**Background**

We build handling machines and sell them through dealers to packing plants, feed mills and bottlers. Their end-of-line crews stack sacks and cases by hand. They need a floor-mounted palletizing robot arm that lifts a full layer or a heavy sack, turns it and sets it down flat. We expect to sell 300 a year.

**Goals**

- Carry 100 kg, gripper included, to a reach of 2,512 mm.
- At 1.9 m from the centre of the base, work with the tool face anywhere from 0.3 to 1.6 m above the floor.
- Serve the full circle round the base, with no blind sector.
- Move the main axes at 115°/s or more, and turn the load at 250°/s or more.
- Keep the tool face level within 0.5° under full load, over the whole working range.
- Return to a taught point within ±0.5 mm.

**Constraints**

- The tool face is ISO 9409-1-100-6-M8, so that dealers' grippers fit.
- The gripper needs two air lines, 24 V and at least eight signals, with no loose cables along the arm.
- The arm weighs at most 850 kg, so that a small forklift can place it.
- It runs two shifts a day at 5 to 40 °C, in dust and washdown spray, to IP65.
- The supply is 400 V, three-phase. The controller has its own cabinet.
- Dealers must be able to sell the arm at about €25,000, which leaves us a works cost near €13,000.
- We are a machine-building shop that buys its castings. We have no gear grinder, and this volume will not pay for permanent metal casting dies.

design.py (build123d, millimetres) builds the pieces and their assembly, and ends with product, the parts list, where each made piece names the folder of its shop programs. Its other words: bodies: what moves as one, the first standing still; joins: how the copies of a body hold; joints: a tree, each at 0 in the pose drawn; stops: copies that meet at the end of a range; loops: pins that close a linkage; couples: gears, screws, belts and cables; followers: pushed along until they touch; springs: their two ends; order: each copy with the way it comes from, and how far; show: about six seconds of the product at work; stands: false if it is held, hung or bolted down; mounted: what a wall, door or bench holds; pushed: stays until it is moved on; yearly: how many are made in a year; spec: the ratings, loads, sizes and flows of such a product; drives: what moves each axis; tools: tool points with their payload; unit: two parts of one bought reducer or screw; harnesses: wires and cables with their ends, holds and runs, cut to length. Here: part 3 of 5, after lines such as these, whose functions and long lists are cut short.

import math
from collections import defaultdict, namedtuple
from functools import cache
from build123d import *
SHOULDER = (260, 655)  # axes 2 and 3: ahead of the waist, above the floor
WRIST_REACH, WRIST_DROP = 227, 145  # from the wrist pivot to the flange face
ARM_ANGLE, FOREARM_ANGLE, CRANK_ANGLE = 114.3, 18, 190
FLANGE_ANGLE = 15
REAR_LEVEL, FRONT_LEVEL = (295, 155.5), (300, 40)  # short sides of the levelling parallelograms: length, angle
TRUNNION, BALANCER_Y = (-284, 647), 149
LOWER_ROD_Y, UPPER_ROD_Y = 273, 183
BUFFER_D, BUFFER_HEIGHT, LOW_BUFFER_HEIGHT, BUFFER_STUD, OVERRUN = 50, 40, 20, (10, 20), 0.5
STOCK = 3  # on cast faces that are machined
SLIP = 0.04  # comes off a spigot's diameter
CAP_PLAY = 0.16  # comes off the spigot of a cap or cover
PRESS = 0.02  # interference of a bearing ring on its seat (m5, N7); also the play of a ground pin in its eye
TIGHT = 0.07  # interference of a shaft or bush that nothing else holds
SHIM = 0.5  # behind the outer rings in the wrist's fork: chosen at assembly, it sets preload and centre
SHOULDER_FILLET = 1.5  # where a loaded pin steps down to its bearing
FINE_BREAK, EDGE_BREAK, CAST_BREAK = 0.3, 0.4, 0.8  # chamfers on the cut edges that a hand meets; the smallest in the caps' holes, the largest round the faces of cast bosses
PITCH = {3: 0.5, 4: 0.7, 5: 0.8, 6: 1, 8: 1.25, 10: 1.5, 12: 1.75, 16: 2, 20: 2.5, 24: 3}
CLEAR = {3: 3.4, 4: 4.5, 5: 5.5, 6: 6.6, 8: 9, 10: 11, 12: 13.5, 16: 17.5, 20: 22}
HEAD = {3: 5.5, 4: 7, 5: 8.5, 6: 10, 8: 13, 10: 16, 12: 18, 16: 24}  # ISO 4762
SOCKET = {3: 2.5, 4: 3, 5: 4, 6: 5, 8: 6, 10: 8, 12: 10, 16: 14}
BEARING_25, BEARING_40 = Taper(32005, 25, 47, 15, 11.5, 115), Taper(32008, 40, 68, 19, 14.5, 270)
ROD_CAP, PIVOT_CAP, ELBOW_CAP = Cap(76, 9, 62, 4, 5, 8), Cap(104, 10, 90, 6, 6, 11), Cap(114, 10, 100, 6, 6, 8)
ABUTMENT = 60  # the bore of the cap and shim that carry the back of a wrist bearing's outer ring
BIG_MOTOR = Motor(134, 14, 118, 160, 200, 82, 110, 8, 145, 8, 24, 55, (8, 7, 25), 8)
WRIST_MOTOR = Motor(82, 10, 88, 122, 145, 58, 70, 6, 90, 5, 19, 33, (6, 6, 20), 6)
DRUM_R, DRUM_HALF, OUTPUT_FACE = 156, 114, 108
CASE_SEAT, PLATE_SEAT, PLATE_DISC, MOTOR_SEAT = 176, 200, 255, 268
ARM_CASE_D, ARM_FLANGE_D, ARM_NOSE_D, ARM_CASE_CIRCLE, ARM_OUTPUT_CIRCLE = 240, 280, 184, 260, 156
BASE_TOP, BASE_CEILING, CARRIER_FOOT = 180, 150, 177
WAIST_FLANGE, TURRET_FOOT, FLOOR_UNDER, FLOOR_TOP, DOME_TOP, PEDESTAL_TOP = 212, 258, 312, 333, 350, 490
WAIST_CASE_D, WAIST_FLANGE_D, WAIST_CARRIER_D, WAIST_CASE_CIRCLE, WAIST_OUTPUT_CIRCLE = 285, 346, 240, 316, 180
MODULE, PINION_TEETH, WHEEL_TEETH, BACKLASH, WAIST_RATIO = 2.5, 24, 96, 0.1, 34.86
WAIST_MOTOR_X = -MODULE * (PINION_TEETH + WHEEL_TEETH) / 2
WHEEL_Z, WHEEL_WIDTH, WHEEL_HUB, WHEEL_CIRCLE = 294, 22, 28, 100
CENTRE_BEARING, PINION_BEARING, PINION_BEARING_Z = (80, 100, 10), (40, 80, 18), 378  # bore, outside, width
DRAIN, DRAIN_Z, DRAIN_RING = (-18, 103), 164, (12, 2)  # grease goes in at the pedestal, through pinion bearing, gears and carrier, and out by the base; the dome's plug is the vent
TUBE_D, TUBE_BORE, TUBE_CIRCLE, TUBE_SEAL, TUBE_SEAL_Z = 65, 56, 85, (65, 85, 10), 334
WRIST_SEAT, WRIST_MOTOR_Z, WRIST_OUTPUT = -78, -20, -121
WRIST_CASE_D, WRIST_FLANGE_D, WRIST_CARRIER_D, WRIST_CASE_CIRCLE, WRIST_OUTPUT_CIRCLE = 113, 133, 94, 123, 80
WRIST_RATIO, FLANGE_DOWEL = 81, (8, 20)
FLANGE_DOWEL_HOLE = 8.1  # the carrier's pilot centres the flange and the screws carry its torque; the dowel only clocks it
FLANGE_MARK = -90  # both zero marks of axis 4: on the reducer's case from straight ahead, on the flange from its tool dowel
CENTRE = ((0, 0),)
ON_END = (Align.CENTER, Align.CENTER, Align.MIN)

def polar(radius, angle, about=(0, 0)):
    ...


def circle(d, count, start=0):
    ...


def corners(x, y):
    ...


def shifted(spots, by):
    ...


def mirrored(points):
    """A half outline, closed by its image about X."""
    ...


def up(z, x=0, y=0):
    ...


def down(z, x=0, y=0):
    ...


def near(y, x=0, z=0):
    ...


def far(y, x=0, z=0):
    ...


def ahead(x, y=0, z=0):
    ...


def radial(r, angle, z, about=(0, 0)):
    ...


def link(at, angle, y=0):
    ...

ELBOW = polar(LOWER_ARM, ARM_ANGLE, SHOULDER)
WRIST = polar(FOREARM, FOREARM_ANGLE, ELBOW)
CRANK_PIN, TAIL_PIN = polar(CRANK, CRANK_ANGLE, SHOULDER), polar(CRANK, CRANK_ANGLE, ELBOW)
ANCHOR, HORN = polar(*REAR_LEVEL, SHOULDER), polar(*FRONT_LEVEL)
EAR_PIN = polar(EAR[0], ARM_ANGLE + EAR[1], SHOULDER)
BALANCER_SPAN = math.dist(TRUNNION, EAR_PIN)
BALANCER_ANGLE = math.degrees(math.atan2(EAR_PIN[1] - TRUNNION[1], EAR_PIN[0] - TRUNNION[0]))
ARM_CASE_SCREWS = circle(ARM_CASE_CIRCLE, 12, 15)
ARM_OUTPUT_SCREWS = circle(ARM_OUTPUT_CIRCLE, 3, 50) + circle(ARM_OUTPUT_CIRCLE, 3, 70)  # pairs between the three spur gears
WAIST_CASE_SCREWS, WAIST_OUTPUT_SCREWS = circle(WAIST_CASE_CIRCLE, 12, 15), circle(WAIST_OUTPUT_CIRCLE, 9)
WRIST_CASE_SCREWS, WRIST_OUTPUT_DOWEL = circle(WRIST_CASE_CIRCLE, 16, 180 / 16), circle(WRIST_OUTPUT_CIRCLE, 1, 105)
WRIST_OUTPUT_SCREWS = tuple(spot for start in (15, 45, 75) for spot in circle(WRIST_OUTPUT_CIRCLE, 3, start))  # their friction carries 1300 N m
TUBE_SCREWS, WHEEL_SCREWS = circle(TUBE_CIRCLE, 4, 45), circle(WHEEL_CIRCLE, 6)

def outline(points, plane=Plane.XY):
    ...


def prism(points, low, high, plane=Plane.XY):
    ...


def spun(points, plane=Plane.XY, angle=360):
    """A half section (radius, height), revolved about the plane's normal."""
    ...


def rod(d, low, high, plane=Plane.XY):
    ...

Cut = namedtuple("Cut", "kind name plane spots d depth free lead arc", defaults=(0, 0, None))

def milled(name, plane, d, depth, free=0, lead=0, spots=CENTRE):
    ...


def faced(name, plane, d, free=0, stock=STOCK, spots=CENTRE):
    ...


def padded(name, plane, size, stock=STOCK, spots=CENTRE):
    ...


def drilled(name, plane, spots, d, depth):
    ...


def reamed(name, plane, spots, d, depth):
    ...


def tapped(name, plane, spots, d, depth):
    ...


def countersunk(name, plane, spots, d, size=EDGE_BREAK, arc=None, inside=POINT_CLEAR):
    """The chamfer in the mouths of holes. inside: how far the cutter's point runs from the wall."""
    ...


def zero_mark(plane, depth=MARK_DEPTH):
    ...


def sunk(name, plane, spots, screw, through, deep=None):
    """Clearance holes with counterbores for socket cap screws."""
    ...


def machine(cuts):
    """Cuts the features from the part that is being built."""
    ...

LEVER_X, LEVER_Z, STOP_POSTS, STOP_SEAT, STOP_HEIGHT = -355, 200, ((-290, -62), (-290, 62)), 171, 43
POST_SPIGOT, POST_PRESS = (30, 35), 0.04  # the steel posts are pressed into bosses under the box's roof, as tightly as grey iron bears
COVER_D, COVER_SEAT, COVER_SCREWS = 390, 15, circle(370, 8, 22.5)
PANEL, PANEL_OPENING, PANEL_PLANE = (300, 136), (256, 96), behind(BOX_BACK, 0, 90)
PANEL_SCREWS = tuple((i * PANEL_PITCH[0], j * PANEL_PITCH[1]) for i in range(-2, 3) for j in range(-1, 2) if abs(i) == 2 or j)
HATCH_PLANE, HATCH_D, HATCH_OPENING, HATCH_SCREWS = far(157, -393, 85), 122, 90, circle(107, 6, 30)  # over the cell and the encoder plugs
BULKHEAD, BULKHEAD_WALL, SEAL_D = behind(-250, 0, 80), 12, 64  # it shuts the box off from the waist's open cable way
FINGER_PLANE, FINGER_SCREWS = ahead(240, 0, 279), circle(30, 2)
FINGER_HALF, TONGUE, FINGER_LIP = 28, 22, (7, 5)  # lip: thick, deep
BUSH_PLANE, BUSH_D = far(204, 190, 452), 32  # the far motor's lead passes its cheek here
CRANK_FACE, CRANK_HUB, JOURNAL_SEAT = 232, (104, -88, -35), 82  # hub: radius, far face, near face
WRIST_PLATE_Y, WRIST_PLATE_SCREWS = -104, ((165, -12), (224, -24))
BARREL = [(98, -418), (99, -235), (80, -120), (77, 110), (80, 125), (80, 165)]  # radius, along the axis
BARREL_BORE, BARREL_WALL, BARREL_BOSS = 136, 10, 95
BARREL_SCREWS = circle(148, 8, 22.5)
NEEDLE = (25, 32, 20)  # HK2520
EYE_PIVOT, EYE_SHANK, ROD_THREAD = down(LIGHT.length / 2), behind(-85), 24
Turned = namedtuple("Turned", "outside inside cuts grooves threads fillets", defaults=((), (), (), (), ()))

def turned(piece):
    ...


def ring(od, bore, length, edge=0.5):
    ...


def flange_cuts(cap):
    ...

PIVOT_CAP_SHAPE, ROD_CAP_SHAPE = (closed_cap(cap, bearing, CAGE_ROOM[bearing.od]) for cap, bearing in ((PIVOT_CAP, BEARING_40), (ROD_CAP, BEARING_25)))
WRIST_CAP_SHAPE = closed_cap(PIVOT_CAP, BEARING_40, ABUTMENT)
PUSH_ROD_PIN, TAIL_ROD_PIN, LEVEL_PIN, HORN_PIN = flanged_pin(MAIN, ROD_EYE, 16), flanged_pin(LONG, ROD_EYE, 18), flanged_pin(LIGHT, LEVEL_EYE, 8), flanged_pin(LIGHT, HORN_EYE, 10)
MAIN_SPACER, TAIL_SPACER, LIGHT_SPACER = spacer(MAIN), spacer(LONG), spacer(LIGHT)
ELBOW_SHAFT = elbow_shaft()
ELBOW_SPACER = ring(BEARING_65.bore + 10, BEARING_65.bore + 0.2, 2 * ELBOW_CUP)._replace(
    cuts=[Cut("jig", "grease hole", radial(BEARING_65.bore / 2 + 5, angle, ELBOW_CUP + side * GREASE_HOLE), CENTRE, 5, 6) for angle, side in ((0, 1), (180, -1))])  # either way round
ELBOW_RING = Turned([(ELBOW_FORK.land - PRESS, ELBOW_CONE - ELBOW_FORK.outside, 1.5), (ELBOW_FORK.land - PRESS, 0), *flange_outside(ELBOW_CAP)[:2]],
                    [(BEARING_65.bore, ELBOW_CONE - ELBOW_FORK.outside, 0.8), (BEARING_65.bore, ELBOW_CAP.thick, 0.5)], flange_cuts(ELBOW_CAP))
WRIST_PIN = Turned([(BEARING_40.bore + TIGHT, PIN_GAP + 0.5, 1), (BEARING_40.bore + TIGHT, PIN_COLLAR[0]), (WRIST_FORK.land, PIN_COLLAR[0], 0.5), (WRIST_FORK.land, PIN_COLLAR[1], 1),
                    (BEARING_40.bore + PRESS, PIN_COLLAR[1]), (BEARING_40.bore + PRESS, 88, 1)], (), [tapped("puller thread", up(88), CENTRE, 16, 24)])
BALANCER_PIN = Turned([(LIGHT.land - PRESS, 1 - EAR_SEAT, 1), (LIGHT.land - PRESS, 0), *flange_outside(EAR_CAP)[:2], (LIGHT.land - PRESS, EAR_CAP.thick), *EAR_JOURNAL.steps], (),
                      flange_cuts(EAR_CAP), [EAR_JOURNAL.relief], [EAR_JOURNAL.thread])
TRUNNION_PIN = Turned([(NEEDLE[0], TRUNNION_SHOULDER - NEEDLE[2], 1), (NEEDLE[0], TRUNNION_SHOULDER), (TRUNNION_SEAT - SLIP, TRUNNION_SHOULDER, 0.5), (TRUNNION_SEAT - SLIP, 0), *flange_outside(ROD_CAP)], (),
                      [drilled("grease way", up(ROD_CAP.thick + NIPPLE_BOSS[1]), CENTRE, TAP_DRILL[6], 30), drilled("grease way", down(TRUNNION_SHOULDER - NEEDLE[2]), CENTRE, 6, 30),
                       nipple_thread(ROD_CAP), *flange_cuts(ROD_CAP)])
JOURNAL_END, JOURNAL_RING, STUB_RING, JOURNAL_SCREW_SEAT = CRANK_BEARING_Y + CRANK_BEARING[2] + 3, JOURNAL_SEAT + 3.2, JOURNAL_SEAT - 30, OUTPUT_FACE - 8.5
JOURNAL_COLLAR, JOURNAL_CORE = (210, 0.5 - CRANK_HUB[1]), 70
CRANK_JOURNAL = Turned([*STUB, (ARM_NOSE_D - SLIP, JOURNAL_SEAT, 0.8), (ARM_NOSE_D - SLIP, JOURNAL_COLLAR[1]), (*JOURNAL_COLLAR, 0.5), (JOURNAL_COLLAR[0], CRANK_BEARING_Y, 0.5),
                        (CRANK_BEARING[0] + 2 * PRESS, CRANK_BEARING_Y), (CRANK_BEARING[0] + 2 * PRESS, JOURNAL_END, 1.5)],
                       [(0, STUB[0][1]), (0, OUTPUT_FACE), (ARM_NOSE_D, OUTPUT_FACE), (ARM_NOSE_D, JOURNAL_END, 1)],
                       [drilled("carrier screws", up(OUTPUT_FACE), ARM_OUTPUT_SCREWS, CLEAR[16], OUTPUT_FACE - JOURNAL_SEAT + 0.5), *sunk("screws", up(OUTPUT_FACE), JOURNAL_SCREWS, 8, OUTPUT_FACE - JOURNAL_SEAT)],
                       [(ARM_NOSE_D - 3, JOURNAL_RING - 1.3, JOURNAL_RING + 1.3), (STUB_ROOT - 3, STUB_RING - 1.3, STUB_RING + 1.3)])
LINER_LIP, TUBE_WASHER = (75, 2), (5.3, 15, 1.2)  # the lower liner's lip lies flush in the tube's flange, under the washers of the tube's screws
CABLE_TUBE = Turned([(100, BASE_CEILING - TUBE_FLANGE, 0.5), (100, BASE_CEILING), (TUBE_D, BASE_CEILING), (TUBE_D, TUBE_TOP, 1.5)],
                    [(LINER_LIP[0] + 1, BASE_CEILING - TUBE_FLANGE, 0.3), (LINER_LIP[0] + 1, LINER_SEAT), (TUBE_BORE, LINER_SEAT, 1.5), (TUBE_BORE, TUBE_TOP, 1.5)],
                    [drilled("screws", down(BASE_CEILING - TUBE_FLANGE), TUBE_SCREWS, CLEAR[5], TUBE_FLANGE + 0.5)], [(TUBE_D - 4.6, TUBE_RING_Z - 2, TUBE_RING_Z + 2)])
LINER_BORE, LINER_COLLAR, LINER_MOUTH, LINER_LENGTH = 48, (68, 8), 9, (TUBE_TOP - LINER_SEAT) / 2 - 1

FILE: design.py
TUBE_LINER = Turned([(TUBE_BORE + TIGHT, -LINER_LENGTH, 1), (TUBE_BORE + TIGHT, 0), (LINER_LIP[0], 0, 0.3), (*LINER_LIP, 0.3), (LINER_COLLAR[0], LINER_LIP[1]), (*LINER_COLLAR, 0.5)],
                    [(LINER_BORE, -LINER_LENGTH, 1), (LINER_BORE, LINER_COLLAR[1])], fillets=[(LINER_BORE, LINER_COLLAR[1], LINER_MOUTH)])
# Tool face: ISO 9409-1-100-6-M8
TOOL_CIRCLE = 100
TOOL_SCREWS, TOOL_DOWEL = circle(TOOL_CIRCLE, 6, 30), circle(TOOL_CIRCLE, 1)
FLANGE_TOP, FLANGE_RECESS, FLANGE_THICK, FLANGE_GRIP = WRIST_OUTPUT + 4, 10 - WRIST_DROP, WRIST_OUTPUT + WRIST_DROP, 12
TOOL_FLANGE = Turned([(125, -WRIST_DROP, 1), (125, 12 - WRIST_DROP, 0.5), (118, 12 - WRIST_DROP), (118, FLANGE_TOP, 0.5)],
                     [(63, -WRIST_DROP, 0.5), (63, FLANGE_RECESS), (24, FLANGE_RECESS, EDGE_BREAK), (24, WRIST_OUTPUT, EDGE_BREAK), (WRIST_CARRIER_D, WRIST_OUTPUT), (WRIST_CARRIER_D, FLANGE_TOP, 0.5)],
                     [*sunk("carrier screws", down(-WRIST_DROP), WRIST_OUTPUT_SCREWS, 8, FLANGE_THICK, FLANGE_THICK - FLANGE_GRIP),
                      reamed("carrier dowel", down(-WRIST_DROP), WRIST_OUTPUT_DOWEL, FLANGE_DOWEL_HOLE, FLANGE_THICK + 0.5), zero_mark(radial(59, FLANGE_MARK, WRIST_OUTPUT - 1.5), 6),
                      tapped("tool screws", down(-WRIST_DROP), TOOL_SCREWS, 8, 14), reamed("tool dowel", down(-WRIST_DROP), TOOL_DOWEL, 8, 10),
                      countersunk("carrier screws", down(-WRIST_DROP), WRIST_OUTPUT_SCREWS, HEAD[8] + 1), countersunk("carrier dowel", down(-WRIST_DROP), WRIST_OUTPUT_DOWEL, FLANGE_DOWEL_HOLE),
                      countersunk("tool screws and dowel", down(-WRIST_DROP), TOOL_SCREWS + TOOL_DOWEL, 8)])

OUTER_SPRING, INNER_SPRING = (14, 130, 14.5, 660), (9, 88, 21.5, 680)
BALANCER_ROD_D, BALANCER_ROD_LENGTH, COVER_THICK, COVER_SPIGOT, PLATE_THICK, PLATE_STEP, GUIDE = 32, 585, 15, 6, 14, 10, (40, -20, 82)
MANDREL, TUBE_FOOT, BUSH_LENGTH, WIPER, COVER_NOSE, KEY_SOCKET, JACK = (68, 60), 5, 35, (BALANCER_ROD_D, 45, 7), 54, 10, 16
COVER_NIPPLE = radial(COVER_NOSE / 2, -90, 30)  # it feeds the room between the two bushes
BALANCER_COVER = Turned([(MANDREL[0], GUIDE[1], 2), (MANDREL[0], -COVER_SPIGOT), (BARREL_BORE - CAP_PLAY, -COVER_SPIGOT, 0.8), (BARREL_BORE - CAP_PLAY, 0), (162, 0, 0.5), (162, COVER_THICK, 1), (COVER_NOSE, COVER_THICK), (COVER_NOSE, GUIDE[2], 1.5)],
                        [(GUIDE[0], GUIDE[1], 0.8), (GUIDE[0], GUIDE[2] - WIPER[2], 0.8), (WIPER[1], GUIDE[2] - WIPER[2]), (WIPER[1], GUIDE[2], 0.5)],
                        [*sunk("screws", up(COVER_THICK), BARREL_SCREWS, 6, COVER_THICK), countersunk("screws", up(COVER_THICK), BARREL_SCREWS, HEAD[6] + 1, FINE_BREAK), tapped("nipple", COVER_NIPPLE, CENTRE, 6, 10)])
BALANCER_BUSH = ring(GUIDE[0] + TIGHT, BALANCER_ROD_D + TIGHT + 0.08, BUSH_LENGTH, 1)
# The guide stands between the two springs, so that neither can buckle or touch the other.
SPRING_GUIDE = Turned([(99, 0, 0.5), (99, 230, 1.5)], [(MANDREL[0] + 0.5, 0, 0.5), (MANDREL[0] + 0.5, TUBE_FOOT), (91, TUBE_FOOT), (91, 230, 1.5)])
NUT_SEAT = MANDREL[1] - PLATE_THICK
SPRING_PLATE = Turned([(130, -PLATE_THICK, 1), (130, 0, 0.5), (100, 0), (100, PLATE_STEP, 1.5), (MANDREL[0], PLATE_STEP), (*MANDREL, 3)],
                      [(54, -PLATE_THICK, 0.5), (54, NUT_SEAT), (ROD_THREAD + 0.5, NUT_SEAT), (ROD_THREAD + 0.5, MANDREL[1], 0.5)])
# The plate rests on the barrel's back while the rod is screwed into its eye by the key socket. A long screw in the cap's thread then pushes the rod out until the trunnion pins go in.
BARREL_CAP = Turned(PIVOT_CAP_SHAPE.outside[:4], (), [tapped("jack thread", up(PIVOT_CAP.thick), CENTRE, JACK, PIVOT_CAP.thick + PIVOT_CAP.spigot + 2 * PITCH[JACK]), *flange_cuts(PIVOT_CAP)])
ROD_TAIL, ROD_NECK = down(-BALANCER_ROD_LENGTH - 42), -BALANCER_ROD_LENGTH - 12
BALANCER_ROD = Turned([(ROD_THREAD, ROD_TAIL.origin.Z, 2), (ROD_THREAD, -BALANCER_ROD_LENGTH), (BALANCER_ROD_D, -BALANCER_ROD_LENGTH, 0.5), (BALANCER_ROD_D, 0, 1.5), (ROD_THREAD, 0), (ROD_THREAD, 34, 2)], (),
                      [drilled("key socket", ROD_TAIL, CENTRE, KEY_SOCKET, KEY_SOCKET + 4)],
                      [(19.6, ROD_NECK, ROD_NECK + 6), (19.6, 0, 6)],
                      [(ROD_THREAD, PITCH[ROD_THREAD], ROD_TAIL.origin.Z, ROD_NECK), (ROD_THREAD, PITCH[ROD_THREAD], 34, 6)])
ROD_SHOULDER = BALANCER_SPAN + EYE_SHANK.origin.X
SPRING_FOOT, SPRING_HEAD = ROD_SHOULDER - BALANCER_ROD_LENGTH - MANDREL[1], BARREL[-1][1] - COVER_SPIGOT

LEVER_THICK, LEVER_BORE, LEVER_SWING = 20, 20, 24.7
LEVER_SIDE = [(160, 6, 4), (132, 23, 10), (26, 12, 10), (12, 19, 15), (-19, 19, 18)]
STOP_POST = Turned([(POST_SPIGOT[0] + POST_PRESS, -POST_SPIGOT[1], 1), (POST_SPIGOT[0] + POST_PRESS, 0), (36, 0), (36, 3), (31, 22, 1), (22, 22), (22, STOP_HEIGHT, 1.5)],
                   fillets=[(POST_SPIGOT[0] + POST_PRESS, 0, SHOULDER_FILLET), (22, 22, SHOULDER_FILLET)])
STOP_PIVOT = Turned([(LEVER_BORE - 0.1, 0, 0.5), (LEVER_BORE - 0.1, LEVER_THICK + 0.3), (38, LEVER_THICK + 0.3, 0.5), (38, 31, 1.5)], (), sunk("screw", up(31), CENTRE, 10, 31))
POST_D, POST_HEIGHT = 14, 65  # the harness is clamped or tied to these
TIE_POST = Turned([(8, -12, 1), (8, 0), (POST_D, 0, 0.5), (POST_D, POST_HEIGHT, 0.8)], (),
                  [tapped("clamp screw", up(POST_HEIGHT), CENTRE, 5, 12), padded("spanner flats", up(POST_HEIGHT - 8), (20, 24), 8, circle(32, 2))], [(6, -2.5, 0)], [(8, PITCH[8], -12, -2.5)])


def make_pivot_cap():
    return turned(PIVOT_CAP_SHAPE)


def make_rod_cap():
    return turned(ROD_CAP_SHAPE)


def make_wrist_cap():
    return turned(WRIST_CAP_SHAPE)


def make_elbow_ring():
    return turned(ELBOW_RING)


def make_push_rod_pin():
    return turned(PUSH_ROD_PIN)


def make_tail_pin():
    return turned(TAIL_ROD_PIN)


def make_level_pin():
    return turned(LEVEL_PIN)


def make_horn_pin():
    return turned(HORN_PIN)


def make_main_spacer():
    return turned(MAIN_SPACER)


def make_tail_spacer():
    return turned(TAIL_SPACER)


def make_light_spacer():
    return turned(LIGHT_SPACER)


def make_elbow_spacer():
    return turned(ELBOW_SPACER)


def make_elbow_shaft():
    return turned(ELBOW_SHAFT)


def make_wrist_pin():
    return turned(WRIST_PIN)


def make_balancer_pin():
    return turned(BALANCER_PIN)


def make_trunnion_pin():
    return turned(TRUNNION_PIN)


def crank_journal_room():
    return spun([(0, -52), (14, -52, 10), (JOURNAL_CORE / 2 - 3, -CRANK_HUB[2], 60), (JOURNAL_CORE / 2, JOURNAL_END + STOCK + 1), (0, JOURNAL_END + STOCK + 1)])


def make_crank_journal():
    with BuildPart() as piece:
        add(turned(CRANK_JOURNAL))
        add(crank_journal_room(), mode=Mode.SUBTRACT)
    return piece.part


def make_cable_tube():
    return turned(CABLE_TUBE)


def make_tube_liner():
    return turned(TUBE_LINER)


def make_tool_flange():
    return turned(TOOL_FLANGE)


def make_balancer_cover():
    return turned(BALANCER_COVER)


def make_balancer_bush():
    return turned(BALANCER_BUSH)


def make_barrel_cap():
    return turned(BARREL_CAP)


def make_spring_guide():
    return turned(SPRING_GUIDE)


def make_spring_plate():
    return turned(SPRING_PLATE)


def make_balancer_rod():
    with BuildPart() as piece:
        add(turned(BALANCER_ROD))
        with BuildSketch(ROD_TAIL):
            RegularPolygon(KEY_SOCKET / 2 + 0.05, 6, major_radius=False)
        extrude(amount=-KEY_SOCKET, mode=Mode.SUBTRACT)
    return piece.part


def make_stop_pivot():
    return turned(STOP_PIVOT)


def make_stop_post():
    return turned(STOP_POST)


def make_tie_post():
    return turned(TIE_POST)


def spring_length(spring):
    return SPRING_HEAD - SPRING_FOOT - (PLATE_STEP + TUBE_FOOT) * (spring is INNER_SPRING)


def coil_spring(spring):
    wire, outside = spring[:2]
    with BuildPart() as coil:
        with BuildSketch():
            Circle(outside / 2)
            Circle(outside / 2 - wire, mode=Mode.SUBTRACT)
        extrude(amount=spring_length(spring))
    return coil.part


def make_outer_spring():
    return coil_spring(OUTER_SPRING)


def make_inner_spring():
    return coil_spring(INNER_SPRING)


# ---------------------------------------------------------------- waist gears
WHEEL_OD, PINION_OD = MODULE * (WHEEL_TEETH + 2), MODULE * (PINION_TEETH + 2)
PINION_FOOT, PINION_WIDTH, PINION_TOP, PINION_SEAT = WHEEL_Z - 2, WHEEL_WIDTH + 4, PEDESTAL_TOP - 12, PINION_BEARING[0] + PRESS
SHAFT_END, END_WALL = PEDESTAL_TOP - BIG_MOTOR.shaft_length, 15
KEYWAY_END, KEYWAY_TO = SHAFT_END + 7, BIG_MOTOR.shaft / 2 + 3.3  # DIN 6885
WAIST_WHEEL = Turned([(WHEEL_OD, 0, 1), (WHEEL_OD, WHEEL_WIDTH, 1), (86, WHEEL_WIDTH), (86, WHEEL_HUB, 0.3)], [(CENTRE_BEARING[0], 0, 0.5), (CENTRE_BEARING[0], WHEEL_HUB, 0.5)],
                     sunk("screws", up(WHEEL_WIDTH), WHEEL_SCREWS, 6, WHEEL_WIDTH))
WAIST_PINION = Turned([(PINION_OD, PINION_FOOT, 1), (PINION_OD, PINION_FOOT + PINION_WIDTH, 1), (48, PINION_FOOT + PINION_WIDTH), (48, PINION_BEARING_Z, 0.5), (PINION_SEAT, PINION_BEARING_Z),
                       (PINION_SEAT, PINION_BEARING_Z + 20, 0.4), (37, PINION_BEARING_Z + 20), (37, PINION_TOP, 1)],
                      [(0, PINION_FOOT), (0, SHAFT_END), (BIG_MOTOR.shaft, SHAFT_END), (BIG_MOTOR.shaft, PINION_TOP, 0.8)],
                      [Cut("sink", "screw well", down(PINION_FOOT), CENTRE, 16, SHAFT_END - END_WALL - PINION_FOOT), drilled("end screw", up(SHAFT_END), CENTRE, CLEAR[8], END_WALL + 1),
                       drilled("room for the broach's chips", ahead(18.5, 0, KEYWAY_END), CENTRE, 10, 9)])


def gear_outline(teeth):
    """Involute teeth of 20 degrees, one of them on +X."""
    pitch, pressure = MODULE * teeth / 2, math.radians(20)
    base, root, tip = pitch * math.cos(pressure), pitch - 1.25 * MODULE, pitch + MODULE

    def half_angle(r):
        at = math.acos(min(base / r, 1))
        return math.degrees((math.pi * MODULE / 2 - BACKLASH) / (2 * pitch) + math.tan(pressure) - pressure - math.tan(at) + at)

    radii = [root + (tip - root) * k / 6 for k in range(7)]
    edges = []
    for k in range(teeth):
        turn = 360 * k / teeth
        rising, falling = ([Vector(polar(r, turn + side * half_angle(r))) for r in radii] for side in (-1, 1))
        edges += [Edge.make_spline(rising), Edge.make_three_point_arc(rising[-1], polar(tip, turn), falling[-1]), Edge.make_spline(falling[::-1]),
                  Edge.make_three_point_arc(falling[0], polar(root, turn + 180 / teeth), polar(root, turn + 360 / teeth - half_angle(root)))]
    return Wire(edges)


def toothed(blank, teeth, low, width):
    with BuildPart() as gear:
        add(turned(blank))
        extrude(up(low) * Face(Wire.make_circle(MODULE * (teeth / 2 + 2)), [gear_outline(teeth)]), width, dir=(0, 0, 1), mode=Mode.SUBTRACT)
    return gear.part


def make_waist_wheel():
    return toothed(WAIST_WHEEL, WHEEL_TEETH, 0, WHEEL_WIDTH)


def make_waist_pinion():
    with BuildPart() as pinion:
        add(toothed(WAIST_PINION, PINION_TEETH, PINION_FOOT, PINION_WIDTH))
        extrude(outline(mirrored([(0, BIG_MOTOR.key[0] / 2), (KEYWAY_TO, BIG_MOTOR.key[0] / 2)]), up(KEYWAY_END)), PINION_TOP - KEYWAY_END, mode=Mode.SUBTRACT)
    return pinion.part


# ---------------------------------------------------------------- sheet and plate
COVER_SHEET, PANEL_SHEET, GASKET_SHEET, GASKET_SET, BAND_SHEET, PLATE_SHEET = 2, 4, 2, 1.7, 1.5, 3
Socket = namedtuple("Socket", "name at window screws poles")  # two sizes, so that neither cable fits the other's
POWER_SOCKET, ENCODER_SOCKET = Socket("Power socket", (36, 0), (35, 65), corners(16, 41.5), (4, 6)), Socket("Encoder socket", (-20, 0), (35, 52), corners(16, 35), (3, 4))  # sizes 10B and 6B
PANEL_SIGNAL, PANEL_AIR, SIGNAL_THREAD, AIR_THREAD = (100, -22), ((86, 24), (113, 24)), 20, 16
PANEL_STUD, BARE_PAD = ((70, -34),), (14, 0.2)  # the panel's earth stud; it and the board's standoffs stand on spot faces that stay bare: diameter, depth
BOARD, BOARD_AT, BOARD_HOLES, CELL_AT, STANDOFF = (70, 64, 1.6), (-84, 0), corners(31, 28), (0, 14.5), 10
BAND_HEIGHT, BAND_GAP, BAND_SCREWS, BAND_SCREW_Z = 24, 1, (30, 150), 18  # gap and screws in degrees
FINGER_THICK, DRAIN_D = 15, 6
WRIST_PLATE_SIDE = [(283, 20), (252, 8, 20), (233, -38, 14), (196, -25, 60), (153, -25, 12), (152, -3, 10), (213, 50, 20), (213, 86, 8), (234, 86, 5), (240, 76, 4), (263, 130, 12), (283, 130)]
WRIST_PLATE_HOLES = ((212, 26), (228, 45), (247, 32), (230, 13))
PLATE_BEND, PLATE_FLANGE = 3, 52
WRIST_SIGNAL, WRIST_AIR = (28, 106), ((28, 70), (28, 38))  # from the plate's inner face, and height


def plate(points, thick, holes=()):
    """An outline with round holes, given as (diameter, spots)."""
    with BuildPart() as sheet:
        with BuildSketch():
            add(outline(points))
            for d, spots in holes:
                with Locations(*spots):
                    Circle(d / 2, mode=Mode.SUBTRACT)
        extrude(amount=thick)
    return sheet.part


def oblong(size, r, at=(0, 0)):
    return [(*p, r) for p in shifted(corners(size[0] / 2, size[1] / 2), at)]


def make_floor_cover():
    with BuildPart() as cover:
        Cylinder(COVER_D / 2, COVER_SHEET, align=ON_END)
        with Locations(*COVER_SCREWS):
            Hole(CLEAR[5] / 2)
        Hole(DRAIN_D / 2)
    return cover.part


def hatch_disc(thick, opening=0):
    with BuildPart() as disc:
        Cylinder(HATCH_D / 2, thick, align=ON_END)
        with Locations(*HATCH_SCREWS):
            Hole(CLEAR[4] / 2)
        if opening:
            Hole(opening / 2)
    return disc.part


def make_battery_cover():
    return hatch_disc(COVER_SHEET)


def make_battery_gasket():
    return hatch_disc(GASKET_SHEET, HATCH_OPENING)


PANEL_INSIDE, STUD_PAD = down(0), down(BARE_PAD[1], *PANEL_STUD[0])
PANEL_CUTS = [faced("earth pad", STUD_PAD, BARE_PAD[0], stock=BARE_PAD[1]), faced("standoff pads", down(BARE_PAD[1], *BOARD_AT), BARE_PAD[0], stock=BARE_PAD[1], spots=BOARD_HOLES),
              tapped("earth stud", STUD_PAD, CENTRE, 5, PANEL_SHEET + 2),
              tapped("socket screws", PANEL_INSIDE, shifted(POWER_SOCKET.screws, POWER_SOCKET.at) + shifted(ENCODER_SOCKET.screws, ENCODER_SOCKET.at), 4, PANEL_SHEET + 2),
              drilled("board screws", PANEL_INSIDE, shifted(BOARD_HOLES, BOARD_AT), CLEAR[3], PANEL_SHEET + 2)]


def panel_blank():
    with BuildPart() as panel:
        add(plate(oblong(PANEL, 8), PANEL_SHEET, [(CLEAR[5], PANEL_SCREWS), (SIGNAL_THREAD + 0.5, [PANEL_SIGNAL]), (AIR_THREAD + 0.5, PANEL_AIR)]))
        for socket in (POWER_SOCKET, ENCODER_SOCKET):
            extrude(outline(oblong(socket.window, 2, socket.at)), PANEL_SHEET, mode=Mode.SUBTRACT)
    return panel.part


def make_connector_panel():
    with BuildPart() as panel:
        add(panel_blank())
        machine(PANEL_CUTS)
    return panel.part


def make_panel_gasket():
    with BuildPart() as gasket:
        add(plate(oblong(PANEL, 8), GASKET_SHEET, [(CLEAR[5], PANEL_SCREWS)]))
        extrude(outline(oblong(PANEL_OPENING, 10)), GASKET_SHEET, mode=Mode.SUBTRACT)
    return gasket.part


def make_battery_board():
    return plate(corners(BOARD[0] / 2, BOARD[1] / 2), BOARD[2], [(3.2, BOARD_HOLES), (2.64, shifted(((23.24, -6), (-23.24, 6)), CELL_AT))])


def make_waist_band():
    r = WAIST_FLANGE_D / 2
    with BuildPart() as band:
        section = outline([(r - BAND_SHEET, 0), (r, 0), (r, BAND_HEIGHT), (r - BAND_SHEET, BAND_HEIGHT)], Plane.XZ.rotated((0, 0, BAND_GAP / 2 - 90)))
        revolve(section, revolution_arc=360 - BAND_GAP)
        with Locations(*[radial(r, angle, BAND_SCREW_Z) for angle in BAND_SCREWS]):
            Cylinder(CLEAR[4] / 2, 6, mode=Mode.SUBTRACT)
    return band.part


LEVER_CUTS = [reamed("pivot", up(LEVER_THICK), CENTRE, LEVER_BORE, LEVER_THICK + 1)]
FINGER_HEAD, FINGER_LENGTH = TONGUE / 2 + FINGER_LIP[0], 72
FINGER_CUTS = [padded("slot", down(0), (2 * FINGER_HALF + 20, TONGUE + 0.1), FINGER_LIP[1]), padded("back", down(0), (2 * FINGER_HALF + 20, 60), FINGER_LIP[1], [(0, FINGER_HEAD + 30)]),
               *sunk("screws", up(FINGER_THICK), FINGER_SCREWS, 8, FINGER_THICK)]


def lever_blank():
    return plate(mirrored(LEVER_SIDE), LEVER_THICK)


def make_stop_lever():
    with BuildPart() as lever:
        add(lever_blank())
        machine(LEVER_CUTS)
    return lever.part


def finger_blank():
    side = [(FINGER_HALF, FINGER_HEAD, 2), (FINGER_HALF, -FINGER_HEAD - 1, 2), (11, -27, 10), (8, -FINGER_LENGTH, 3)]
    return prism([*side, *((-x, y, r) for x, y, r in reversed(side))], -FINGER_LIP[1], FINGER_THICK)


def make_stop_finger():
    with BuildPart() as finger:
        add(finger_blank())
        machine(FINGER_CUTS)
    return finger.part


def make_wrist_plate():
    (x, low), (_, high) = WRIST_PLATE_SIDE[0], WRIST_PLATE_SIDE[-1]
    inner, outer = x + PLATE_BEND, x + PLATE_BEND + PLATE_SHEET
    with BuildPart() as bracket:
        add(plate(WRIST_PLATE_SIDE, PLATE_SHEET, [(CLEAR[6], WRIST_PLATE_SCREWS), (CLEAR[5], WRIST_PLATE_HOLES)]))
        flange = [(x - 1, 0), (inner, 0, PLATE_BEND), (inner, -PLATE_FLANGE), (outer, -PLATE_FLANGE), (outer, PLATE_SHEET, PLATE_BEND + PLATE_SHEET), (x - 1, PLATE_SHEET)]
        extrude(outline(flange, near(high)), high - low)
        for d, spot in ((SIGNAL_THREAD, WRIST_SIGNAL), *((AIR_THREAD, spot) for spot in WRIST_AIR)):
            add(rod(d + 0.5, 0, PLATE_SHEET, ahead(inner, spot[1], -spot[0])), mode=Mode.SUBTRACT)
    return bracket.part


# ---------------------------------------------------------------- bought: servo motors, flange face on z = 0, shaft down
MOTOR_SOCKETS = {BIG_MOTOR: (near(-72, 26, 100), near(-68, 0, 181)), WRIST_MOTOR: (near(-42, -16, 74), near(-39, 2, 133))}  # power, encoder


def make_motor_case(motor):
    half, notch = motor.frame / 2, motor.circle / 2 / math.sqrt(2) - HEAD[motor.screw] / 2 - 2
    with BuildPart() as case:
        extrude(outline(mirrored([(half, half - 9), (half - 9, half), (9 - half, half), (-half, half - 9)])), motor.flange)
        quarter = [(half - 2, notch - 2, 2), (notch, notch, 5), (notch - 2, half - 2, 2)]
        extrude(outline(mirrored(quarter + [(-x, y, r) for x, y, r in reversed(quarter)])), motor.body)
        for z in (motor.flange + 10, motor.body - 16):  # seams of the end shields
            with BuildSketch(up(z)):
                Rectangle(motor.frame, motor.frame)
                Rectangle(motor.frame - 7, motor.frame - 7, mode=Mode.SUBTRACT)
            extrude(amount=2, mode=Mode.SUBTRACT)
        with BuildSketch(up(motor.flange + 12)):  # grooves along both edges of each flank
            with PolarLocations(half - 2, 4):
                with Locations(*[(0, side * notch * share) for side in (-1, 1) for share in (0.62, 0.78)]):
                    Rectangle(5, 0.08 * notch)
        extrude(amount=motor.body - motor.flange - 28, mode=Mode.SUBTRACT)
        for x, y in corners(half - 0.05 * motor.frame, notch - 0.05 * motor.frame):  # heads of the tie bolts
            add(Pos(x, y, motor.body) * make_screw(motor.screw // 2 + 1 - (motor is BIG_MOTOR), 6))
        spigot = (motor.spigot - SLIP) / 2
        add(spun([(0, -motor.pilot), (spigot - 0.5, -motor.pilot), (spigot, 0.5 - motor.pilot), *groove(spigot, -motor.pilot / 2 - 0.3, 2), (spigot, 1), (half - 5, 1), (half - 5, motor.brake, 6),
                  (motor.cap / 2, motor.brake), (motor.cap / 2, motor.length, 3), (0, motor.length)]))
        with BuildSketch(up(motor.body)):  # cooling fins round the brake
            with PolarLocations(half - 4.5, 60):
                Rectangle(5, 0.02 * motor.frame)
        extrude(amount=(motor.brake - motor.body) * 0.6)
        for plane, size in zip(MOTOR_SOCKETS[motor], (0.22 * motor.frame, 0.24 * motor.frame)):
            extrude(outline(oblong((size, size), 3), plane), -0.24 * motor.frame)
        room, shaft = 0.4 * motor.frame, motor.shaft / 2 + 3
        add(spun([(0, -motor.pilot), (shaft, -motor.pilot), (shaft, motor.flange), (room, motor.flange), (room, motor.body - 10), (shaft, motor.body - 10), (shaft, motor.body + 2), (room, motor.body + 2),
                  (room, motor.brake - 6), (0.27 * motor.frame, motor.brake - 6), (0.27 * motor.frame, motor.length - 3), (0, motor.length - 3)]), mode=Mode.SUBTRACT)
        with Locations(*circle(motor.circle, 4, 45)):
            Cylinder(CLEAR[motor.screw] / 2, motor.flange, align=ON_END, mode=Mode.SUBTRACT)
    return case.part


def groove(r, z, cord):
    """The corners of an O-ring's groove in an outer face, going up."""
    return [(r, z - 0.66 * cord), (r - 0.78 * cord, z - 0.66 * cord), (r - 0.78 * cord, z + 0.66 * cord), (r, z + 0.66 * cord)]


def revolved(points):
    with BuildPart() as part:
        revolve(outline(points, Plane.XZ))
    return part.part


def make_motor_stator(motor):
    bore, out, low, high = 0.25 * motor.frame, 0.4 * motor.frame, motor.flange + 2, motor.body - 12
    return revolved([(bore + 2, low, 3), (out - 2, low, 3), (out - 2, low + 10), (out, low + 10), (out, high - 10), (out - 2, high - 10), (out - 2, high, 3), (bore + 2, high, 3),
                     (bore + 2, high - 10), (bore, high - 10), (bore, low + 10), (bore + 2, low + 10)])


def make_motor_brake(motor):
    return revolved([(motor.shaft / 2 + 3, motor.body + 2), (0.4 * motor.frame, motor.body + 2), (0.4 * motor.frame, motor.brake - 16), (0.34 * motor.frame, motor.brake - 16),
                     (0.34 * motor.frame, motor.brake - 8), (motor.shaft / 2 + 3, motor.brake - 8)])


def make_motor_encoder(motor):
    return revolved([(4.6, motor.brake - 8), (18, motor.brake - 8), (18, motor.length - 8, 2), (0, motor.length - 8), (0, motor.brake + 7), (4.6, motor.brake + 7)])


def key_plane(motor):
    return Plane((motor.shaft / 2 - motor.key[1] / 2 - 0.5, 0, -motor.shaft_length + (0.2 * motor.shaft_length - 4) + motor.key[2] / 2), (0, 0, 1), (1, 0, 0))


def make_motor_rotor(motor):
    shaft, neck, magnets = (motor.shaft - PRESS) / 2, motor.shaft / 2 + 2.97, 0.25 * motor.frame - 0.7
    with BuildPart() as rotor:
        add(revolved([(0, -motor.shaft_length), (shaft - 0.8, -motor.shaft_length), (shaft, 0.8 - motor.shaft_length), (shaft, -motor.pilot), (neck, -motor.pilot), (neck, motor.flange + 0.1),
                      (neck + 3, motor.flange + 0.1), (neck + 3, motor.flange + 12), (magnets, motor.flange + 12), (magnets, motor.body - 22), (neck + 3, motor.body - 22), (neck + 3, motor.body - 10.1),
                      (neck, motor.body - 10.1), (neck, motor.brake - 9), (4.5, motor.brake - 9), (4.5, motor.brake + 6), (0, motor.brake + 6)]))
        with BuildSketch(key_plane(motor)):
            SlotOverall(motor.key[2], motor.key[0])
        extrude(amount=motor.key[1], mode=Mode.SUBTRACT)
        add(rod(motor.end_screw, -motor.shaft_length, 20 - motor.shaft_length), mode=Mode.SUBTRACT)
    return rotor.part


def make_key(motor):  # DIN 6885 A
    with BuildPart() as key:
        with BuildSketch():
            SlotOverall(motor.key[2], motor.key[0])
        extrude(amount=motor.key[1])
    return key.part


# ---------------------------------------------------------------- bought: cycloidal reducers, their teeth and pins not drawn
def gearing(r, low, high, play=0):
    """The line between case and carrier, going up: a main bearing, two cycloidal discs, the other main bearing."""
    mid, step = (low + high) / 2, (high - low) / 6
    return [(r + play, low), (r + play, mid - 1.6 * step - play), (1.08 * r + play, mid - 1.6 * step - play), (1.08 * r + play, mid - 1 + play), (r + play, mid - 1 + play),
            (r + play, mid + 1 - play), (1.08 * r + play, mid + 1 - play), (1.08 * r + play, mid + 1.6 * step + play), (r + play, mid + 1.6 * step + play), (r + play, high)]


ARM_GEARS, ARM_SCREW_SEAT = (MOTOR_SEAT - BIG_MOTOR.shaft_length - END_WALL, 12), 173  # spur gears: from, wide
WAIST_GEARS, WRIST_GEARS = (274, 14), (WRIST_MOTOR_Z - WRIST_MOTOR.shaft_length - 12, 8)
WRIST_FLANGE_UNDER = WRIST_SEAT - 19


def make_arm_reducer_case():
    body, flange = (ARM_CASE_D - SLIP) / 2, ARM_FLANGE_D / 2
    with BuildPart() as case:
        add(revolved([(body - 1, 124), (body, 125), *groove(body, CASE_SEAT - 7, 3), (body, CASE_SEAT), (flange, CASE_SEAT), (flange, PLATE_SEAT), (body, PLATE_SEAT),
                      *groove(body, PLATE_SEAT + 4, 3), (body, PLATE_SEAT + 7), (body - 1, PLATE_SEAT + 8), (101, PLATE_SEAT + 8), (101, 196), *gearing(100, 124, 196, 0.03)[::-1]]))
        with Locations(*ARM_CASE_SCREWS):
            Hole(CLEAR[10] / 2)
    return case.part


def make_arm_reducer_carrier():
    nose = (ARM_NOSE_D - SLIP) / 2
    with BuildPart() as carrier:
        add(revolved([(0, OUTPUT_FACE), (nose - 0.5, OUTPUT_FACE), (nose, OUTPUT_FACE + 0.5), *groove(nose, OUTPUT_FACE + 2.8, 2), (nose, 124), *gearing(100, 124, 196), (15, 196), (15, 130), (0, 130)]))
        for spot in circle(110, 3):
            add(spun([(0, 195), (14, 195), (14, ARM_GEARS[0]), (42, ARM_GEARS[0]), (42, sum(ARM_GEARS)), (0, sum(ARM_GEARS))], up(0, *spot)))
        machine(sunk("screws", up(196), ARM_OUTPUT_SCREWS, 16, 196 - OUTPUT_FACE, 196 - ARM_SCREW_SEAT))
    return carrier.part

def make_input_gear(motor, d, length):
    """On the motor's shaft: z = 0 is the motor's flange face."""
    end, mouth, hub = -motor.shaft_length, -motor.pilot - 2, motor.shaft / 2 + 7
    with BuildPart() as gear:
        add(revolved([(CLEAR[motor.end_screw] / 2, end - length), (d / 2 - 0.5, end - length), (d / 2, end - length + 0.5), (d / 2, end - 2), (hub, end - 2), (hub, mouth), (motor.shaft / 2 + 0.5, mouth),
                      (motor.shaft / 2, mouth - 0.5), (motor.shaft / 2, end), (CLEAR[motor.end_screw] / 2, end)]))
        extrude(outline(mirrored([(0, motor.key[0] / 2), (motor.shaft / 2 + 3.3, motor.key[0] / 2)]), up(end + 1)), mouth - end, mode=Mode.SUBTRACT)
    return gear.part


def make_waist_reducer_case():
    body, flange, skirt = (WAIST_CASE_D - SLIP) / 2, WAIST_FLANGE_D / 2, WAIST_FLANGE - 13
    with BuildPart() as case:
        add(revolved([(body, 186), (body, skirt), (flange - BAND_SHEET, skirt), (flange - BAND_SHEET, WAIST_FLANGE), (flange, WAIST_FLANGE + 1), (flange, TURRET_FOOT), (body, TURRET_FOOT),
                      *groove(body, TURRET_FOOT + 5, 3), (body, TURRET_FOOT + 9), (body - 1, TURRET_FOOT + 10), *gearing(WAIST_CARRIER_D / 2, 186, TURRET_FOOT + 10, 0.03)[::-1]]))
        machine(sunk("screws", down(skirt), WAIST_CASE_SCREWS, 12, TURRET_FOOT - skirt, WAIST_FLANGE - skirt))
        for angle in BAND_SCREWS:
            add(rod(4, -11, 0, radial(flange, angle, WAIST_FLANGE - BAND_HEIGHT + BAND_SCREW_Z)), mode=Mode.SUBTRACT)
    return case.part


def make_waist_reducer_carrier():
    foot, bore, seat = (WAIST_CARRIER_D - SLIP) / 2, TUBE_D / 2 + 0.1, CENTRE_BEARING[0] / 2 + 0.03
    with BuildPart() as carrier:
        add(revolved([(bore + 1.5, CARRIER_FOOT), (foot - 0.5, CARRIER_FOOT), (foot, CARRIER_FOOT + 0.5), (foot, 184), *gearing(WAIST_CARRIER_D / 2, 186, TURRET_FOOT + 10), (110, 272), (seat, 272), (seat, 258),
                      (bore, 258), (bore, CARRIER_FOOT + 3)]))
        for spot in circle(176, 3):
            add(spun([(0, 271), (14, 271), (14, WAIST_GEARS[0]), (29, WAIST_GEARS[0]), (29, sum(WAIST_GEARS)), (0, sum(WAIST_GEARS))], up(0, *spot)))
        with Locations(*[(*spot, CARRIER_FOOT) for spot in WAIST_OUTPUT_SCREWS]):
            Cylinder(8, 30, align=ON_END, mode=Mode.SUBTRACT)
        add(rod(8, CARRIER_FOOT, WAIST_GEARS[0], up(0, *DRAIN)), mode=Mode.SUBTRACT)  # the grease's way through the discs
    return carrier.part


def make_waist_centre_gear():
    hub, top = (CENTRE_BEARING[0] - PRESS) / 2, WHEEL_Z + WHEEL_HUB + CENTRE_BEARING[2]
    with BuildPart() as gear:
        add(revolved([(35, 258.05), (hub, 258.05), (hub, WAIST_GEARS[0]), (58, WAIST_GEARS[0]), (58, WHEEL_Z), (hub, WHEEL_Z), (hub, top - 0.8), (hub - 0.8, top), (35, top)]))
        with Locations(*[(*spot, WHEEL_Z - 14) for spot in WHEEL_SCREWS]):
            Cylinder(3, 14, align=ON_END, mode=Mode.SUBTRACT)
    return gear.part


def make_wrist_reducer_case():
    body, flange, nose = (WRIST_CASE_D - SLIP) / 2, WRIST_FLANGE_D / 2, FLANGE_TOP + 1
    with BuildPart() as case:
        add(revolved([(body, nose), (body, WRIST_FLANGE_UNDER), (flange, WRIST_FLANGE_UNDER), (flange, WRIST_SEAT), (body, WRIST_SEAT), *groove(body, WRIST_SEAT + 5, 2), (body, WRIST_SEAT + 9),
                      (body - 1, WRIST_SEAT + 10), *gearing(WRIST_CARRIER_D / 2, nose, WRIST_SEAT + 10, 0.03)[::-1]]))
        add(prism(corners(9, 6), -3, 1.5, radial(body, FLANGE_MARK, nose + 10)))
        machine([zero_mark(radial(body + 1.5, FLANGE_MARK, nose + 6), 4)])
        with Locations(*WRIST_CASE_SCREWS):
            Hole(CLEAR[5] / 2)
    return case.part


def make_wrist_reducer_carrier():
    foot, top = (WRIST_CARRIER_D - SLIP) / 2, WRIST_SEAT + 10
    with BuildPart() as carrier:
        add(revolved([(0, WRIST_OUTPUT), (foot - 0.5, WRIST_OUTPUT), (foot, WRIST_OUTPUT + 0.5), (foot, FLANGE_TOP), *gearing(WRIST_CARRIER_D / 2, FLANGE_TOP + 1, top), (8, top), (8, -100), (0, -100)]))
        for spot in circle(54, 3):
            add(spun([(0, top - 1), (7, top - 1), (7, WRIST_GEARS[0]), (19, WRIST_GEARS[0]), (19, sum(WRIST_GEARS)), (0, sum(WRIST_GEARS))], up(0, *spot)))
        machine([milled("screws", down(WRIST_OUTPUT), 8, 17, spots=WRIST_OUTPUT_SCREWS), milled("dowel", down(WRIST_OUTPUT), FLANGE_DOWEL[0], FLANGE_DOWEL[1] / 2, spots=WRIST_OUTPUT_DOWEL)])
    return carrier.part


# ---------------------------------------------------------------- bought: bearings, seals, fasteners, sockets
EARTH_LUG, LOCK_WASHER = 1, 1.6
SEALING_WASHERS = {3: (3.2, 7, 0.5), 4: (4.3, 9, 0.8), 5: (5.3, 10, 1)}
TOOTHED_WASHER, STUD_NUT = (5.3, 10, 0.6), (5, 8, 4.7)


def race(bearing, z):
    """Radius of the outer raceway; the outer ring's back lies on z = 0."""
    return bearing.od / 2 - 2.2 - 0.24 * (bearing.cup - z)


def make_cup(bearing):
    out = bearing.od / 2
    return revolved([(race(bearing, 0), 0), (out, 0, bearing.corner), (out, bearing.cup), (race(bearing, bearing.cup), bearing.cup)])


def make_cone(bearing):  # with its rollers, as one ring
    bore, rib = bearing.bore / 2, bearing.bore / 2 + 0.2 * (bearing.od - bearing.bore)
    return revolved([(bore, 0), (bore + 3, 0), (bore + 3, 1.5), (race(bearing, 1.5) - 0.02, 1.5), (race(bearing, bearing.cup - 2) - 0.02, bearing.cup - 2), (rib, bearing.width - 3), (rib, bearing.width), (bore, bearing.width, bearing.corner)])


def make_outer_ring(bore, od, width):
    mid = (bore + od) / 4 + 0.1 * (od - bore)
    return revolved([(mid, 0), (od / 2, 0, 0.6), (od / 2, width, 0.6), (mid, width), (mid, 0.75 * width), (mid + 1, 0.5 * width), (mid, 0.25 * width)])


def make_inner_ring(bore, od, width):  # with its rolling elements and shields
    mid, land = (bore + od) / 4 + 0.1 * (od - bore) - 0.03, bore / 2 + 0.15 * (od - bore)
    return revolved([(bore / 2, 0, 0.6), (land, 0), (land, 0.6), (mid, 0.6), (mid, 0.25 * width), (mid + 1, 0.5 * width), (mid, 0.75 * width), (mid, width - 0.6), (land, width - 0.6), (land, width), (bore / 2, width, 0.6)])


def make_open_ring(bore, od, width):  # an inner ring with its balls, between which the grease passes
    land = bore / 2 + 0.15 * (od - bore)
    with BuildPart() as inner:
        add(revolved([(bore / 2, 0, 0.6), (land, 0), (land, width), (bore / 2, width, 0.6)]))
        with Locations(*[(*spot, width / 2) for spot in circle((bore + od) / 2, 9, 20)]):
            Sphere(0.121 * (od - bore))
    return inner.part


def make_shim():
    return make_washer(ABUTMENT, BEARING_40.od - 0.2, SHIM)


def make_needle_bearing():
    return revolved([(NEEDLE[0] / 2 + 0.02, 0), (NEEDLE[1] / 2, 0, 0.8), (NEEDLE[1] / 2, NEEDLE[2], 0.8), (NEEDLE[0] / 2 + 0.02, NEEDLE[2])])


def make_lip_seal(d, od, width):  # its back on z = 0; the rubber's oversize at rim and lip is not drawn
    r, out = d / 2, od / 2
    return revolved([(r + 1.5, 0), (out - 0.5, 0), (out, 0.7), (out, width - 0.7), (out - 0.5, width), (out - 2, width), (out - 2, 2), (r + 2.6, 2), (r + 2.6, width - 0.5), (r + 1.6, width - 0.5), (r, 0.72 * width), (r + 1.5, 2)])


def make_o_ring(bore, cord):
    with BuildPart() as seal:
        Torus((bore + cord) / 2, cord / 2)
    return seal.part


def hexagon(across, low, high):
    return prism(circle(across / math.cos(math.radians(30)), 6), low, high)


def make_screw(d, length):  # ISO 4762
    with BuildPart() as screw:
        add(revolved([(0, -length), (d / 2 - 0.6, -length), (d / 2, 0.6 - length), (d / 2, 0), (HEAD[d] / 2, 0), (HEAD[d] / 2, 0.9 * d), (HEAD[d] / 2 - 0.1 * d, d), (0, d)]))
        add(hexagon(SOCKET[d], 0.45 * d, d), mode=Mode.SUBTRACT)
    return screw.part


def make_locknut(pivot):
    with BuildPart() as nut:
        add(revolved([(pivot.nut / 2, 0), (pivot.nut_od / 2 - 2, 0), (pivot.nut_od / 2, 1.5), (pivot.nut_od / 2, pivot.nut_width), (pivot.nut / 2, pivot.nut_width)]))
        with PolarLocations(pivot.nut_od / 2, 4):
            Box(4, 5, pivot.nut_width, align=ON_END, mode=Mode.SUBTRACT)
    return nut.part


def make_nut(d, across, height):
    with BuildPart() as nut:
        add(hexagon(across, 0, height))
        Hole(d / 2)
    return nut.part


def make_washer(bore, od, thick):
    with BuildPart() as washer:
        Cylinder(od / 2, thick, align=ON_END)
        Hole(bore / 2)
    return washer.part


def make_earth_lock_washer():  # DIN 127 B, M6
    with BuildPart() as washer:
        Cylinder(5.9, LOCK_WASHER, align=ON_END)
        Hole(3.05)
        Box(7, 0.6, LOCK_WASHER, align=Align.MIN, mode=Mode.SUBTRACT)
    return washer.part


def make_toothed_washer():  # DIN 6797 A, pressed flat
    bore, od, thick = TOOTHED_WASHER
    with BuildPart() as washer:
        add(make_washer(bore, od, thick))
        with PolarLocations(od / 2, 8):
            Box(2.4, 1.4, thick, align=ON_END, mode=Mode.SUBTRACT)
    return washer.part


def make_grease_nipple(d):  # DIN 71412 A
    with BuildPart() as nipple:
        add(revolved([(0, -5.5), (d / 2 - 0.6, -5.5), (d / 2, -4.9), (d / 2, 3), (2.45, 4.4), (2.45, 5.8), (3.25, 6.8), (3.25, 7.9), (1.6, 10.5), (1, 10.5), (1, 10), (0, 10)]))
        add(hexagon(d + 1, 0, 3))
    return nipple.part


def make_grease_plug():
    with BuildPart() as plug:
        add(revolved([(0, -8), (4.3, -8), (5, -7.3), (5, 0), (7, 0), (7, 3, 0.5), (0, 3)]))
        add(hexagon(5, -2, 3), mode=Mode.SUBTRACT)
    return plug.part


def make_buffer(height):
    d, length = BUFFER_STUD
    return revolved([(0, -length), (d / 2, -length), (d / 2, 0), (BUFFER_D / 2, 0), (BUFFER_D / 2, height, 3), (0, height)])


def make_dowel(d, length):  # ISO 2338
    return turned(Turned([(d, 0, 0.8), (d, length, 0.8)]))


MOTOR_LEAD_D, ARM_LEAD_D, TRUNK_D, CLIP_FOOT, CLAMP_NUT, CLAMP_RING = 14, 21, 30, 3, 15, 3.5


def clip_eye(d):
    return (-d / 2 - 8, 0, (d + CLIP_FOOT) / 2)


def make_cable_clip(d):
    x, _, z = clip_eye(d)
    with BuildPart() as clip:
        with BuildSketch(Plane.XZ):
            with Locations((x, 0)):
                Rectangle(7 - x, CLIP_FOOT, align=Align.MIN)
            with Locations((x, z)):
                Circle(z)
                Circle(d / 2, mode=Mode.SUBTRACT)
        extrude(amount=6, both=True)
        Hole(CLEAR[5] / 2)
    return clip.part


CLAMP_EYE = CLAMP_NUT + CLAMP_RING + ARM_LEAD_D / 2


def make_harness_clamp():
    with BuildPart() as clamp:
        add(hexagon(13, 0, CLAMP_NUT + 2))
        with BuildSketch(ahead(0, 0, CLAMP_EYE)):
            Circle(ARM_LEAD_D / 2 + CLAMP_RING)
            Rectangle(ARM_LEAD_D + 20, 5)
            Circle(ARM_LEAD_D / 2, mode=Mode.SUBTRACT)
        extrude(amount=8, both=True)
        with Locations(*[(0, side * (ARM_LEAD_D / 2 + 6.5), CLAMP_EYE + 1.5) for side in (-1, 1)]):  # its closing screws
            Cylinder(3, 8)
        Cylinder(4, CLAMP_NUT, align=ON_END, mode=Mode.SUBTRACT)
    return clamp.part


def make_cable_bush():
    return revolved([(MOTOR_LEAD_D / 2, -18), (BUSH_D / 2 - 1, -18), (BUSH_D / 2 + 0.3, -16), (BUSH_D / 2 + 0.3, 0), (BUSH_D / 2 + 3, 0), (BUSH_D / 2 + 3, 3, 2), (MOTOR_LEAD_D / 2, 3)])


def make_cable_seal():  # the bundle is potted where it passes; the rubber is drawn with its oversize, 0.3 all round
    r = SEAL_D / 2
    return revolved([(TRUNK_D / 2, -24, 3), (r - 2, -24), (r + 0.3, -18), (r + 0.3, 0), (r + 6, 0), (r + 6, 6, 2), (TRUNK_D / 2, 6, 3)])


SOCKET_FOOT, SOCKET_INSERT, SIGNAL_TAIL, AIR_TAIL = 4, 14, 14, 16


def make_heavy_socket(size):
    length = size.window[1]
    with BuildPart() as socket:
        extrude(outline(oblong((43, length + 28), 4)), SOCKET_FOOT)
        extrude(outline(oblong((43, length + 8), 4)), 29)
        extrude(outline(oblong((36, length + 1), 2), up(12)), 17, mode=Mode.SUBTRACT)
        extrude(outline(oblong((33, length - 5), 2), up(-SOCKET_INSERT)), SOCKET_INSERT + 26)
        with BuildSketch(up(26)):
            with GridLocations(7, 9, *size.poles):
                Circle(1.5)
        extrude(amount=-8, mode=Mode.SUBTRACT)
        extrude(outline(mirrored([(21, length / 2 - 2.5), (30, length / 2 - 16.5, 3)]), up(16)), 9)  # locking lever
        with Locations(*size.screws):
            Hole(CLEAR[4] / 2)
    return socket.part


def make_signal_socket():
    with BuildPart() as socket:
        add(revolved([(0, -SIGNAL_TAIL), (SIGNAL_THREAD / 2, -SIGNAL_TAIL), (SIGNAL_THREAD / 2, 0), (13, 0), (13, 7), (17, 7), (17, 17, 2), (2, 17), (2, 24), (0, 24)]))  # with its dust cap
        add(hexagon(30, 0, 5))
    return socket.part


def make_air_union():
    with BuildPart() as union:
        add(revolved([(4, -AIR_TAIL), (AIR_THREAD / 2, -AIR_TAIL), (AIR_THREAD / 2, 17, 1), (4, 17)]))
        add(hexagon(22, 0, 13))
        Hole(4)
    return union.part


# ---------------------------------------------------------------- assembly: every copy's place, body and step
ORANGE = "#f2591d paint"
PLACES, BODIES, JOINS, BOUGHT = defaultdict(list), defaultdict(list, base=[]), [], {}
FRAME = {"base": Location(), "turret": Location(), "lower arm": link(SHOULDER, ARM_ANGLE), "crank": link(SHOULDER, CRANK_ANGLE), "push rod": link(CRANK_PIN, ARM_ANGLE),
         "forearm": link(ELBOW, FOREARM_ANGLE), "triangle": link(ELBOW, 0), "lower rod": link(ANCHOR, ARM_ANGLE, LOWER_ROD_Y),
         "upper rod": link(polar(*FRONT_LEVEL, ELBOW), FOREARM_ANGLE, UPPER_ROD_Y), "wrist": Pos(WRIST[0], 0, WRIST[1]),
         "barrel": link(TRUNNION, BALANCER_ANGLE, BALANCER_Y), "balancer rod": link(EAR_PIN, BALANCER_ANGLE, BALANCER_Y)}
FLANGE_AXIS = FRAME["wrist"] * Pos(WRIST_REACH, 0, 0)
FRAME["flange"] = FLANGE_AXIS * Rot(0, 0, FLANGE_ANGLE)
MOTORS = {"waist": Location(up(PEDESTAL_TOP, WAIST_MOTOR_X)) * Rot(0, 0, -90), "shoulder": Location(near(-MOTOR_SEAT, *SHOULDER)),
          "elbow": Location(far(MOTOR_SEAT, *SHOULDER)) * Rot(0, 0, 180), "flange": FLANGE_AXIS * Pos(0, 0, WRIST_MOTOR_Z)}
PANEL_AT = Location(PANEL_PLANE.offset(GASKET_SET))
STUD_LUG = PANEL_AT * Location(STUD_PAD.offset(TOOTHED_WASHER[2] + STUD_NUT[2]))
PLATE_AT = FRAME["wrist"] * Location(near(WRIST_PLATE_Y))
OVER = Rot(180, 0, 0)
UP, DOWN, NEAR, FAR = (0, 0, 1), (0, 0, -1), (0, -1, 0), (0, 1, 0)


def point(place, *local):
    return [round(v, 4) for v in (place * Pos(*(local or (0, 0, 0)))).position]


def heading(place, *local):
    return [round(v, 6) for v in (place * Pos(*(local or UP))).position - place.position]


def on(body, plane):
    return FRAME[body] * Location(plane)


def lift(z):
    return Pos(0, 0, z)


def copy_of(piece, body, place):
    PLACES[piece].append(place)
    BODIES[body].append(f"{piece}-{len(PLACES[piece])}")
    return BODIES[body][-1]


def together(steps, copies, way, travel=120):
    names = [copy_of(*entry) for entry in copies]
    steps.append({"put": names, "from": list(way), "travel": travel} if steps else {"put": names})
    return names


def put(steps, piece, body, place, way=None, travel=120, pressed=None):
    """One copy; it comes down its own Z axis unless a way is given."""
    name, = together(steps, [(piece, body, place)], way or heading(place), travel)
    if pressed:
        JOINS.append([name, pressed, "press"])
    return name


def led_in(steps, *moves):
    """The last step takes this way, given from its place outward."""
    steps[-1] = {"put": steps[-1]["put"], "path": [list(move) for move in moves]}


def hoist(steps, name, group, way, travel):
    steps += [{"group": name, "steps": group}, {"put": ["@" + name], "from": list(way), "travel": travel}]


def screws(steps, d, length, body, place, spots, painted=False):
    piece = f"{'Painted screw' if painted else 'Screw'} M{d}x{length}"
    BOUGHT[piece] = {"bought": f"ISO4762 M{d}x{length}", "finish": ORANGE if painted else "blackened steel"}
    return together(steps, [(piece, body, place * Pos(*spot)) for spot in spots], heading(place), length + 25)


def o_ring(steps, bore, cord, body, place):
    BOUGHT[f"O-ring {bore}x{cord}"] = {"bought": f"ORING {bore}x{cord}", "material": "rubber NBR"}
    put(steps, f"O-ring {bore}x{cord}", body, place, travel=180)
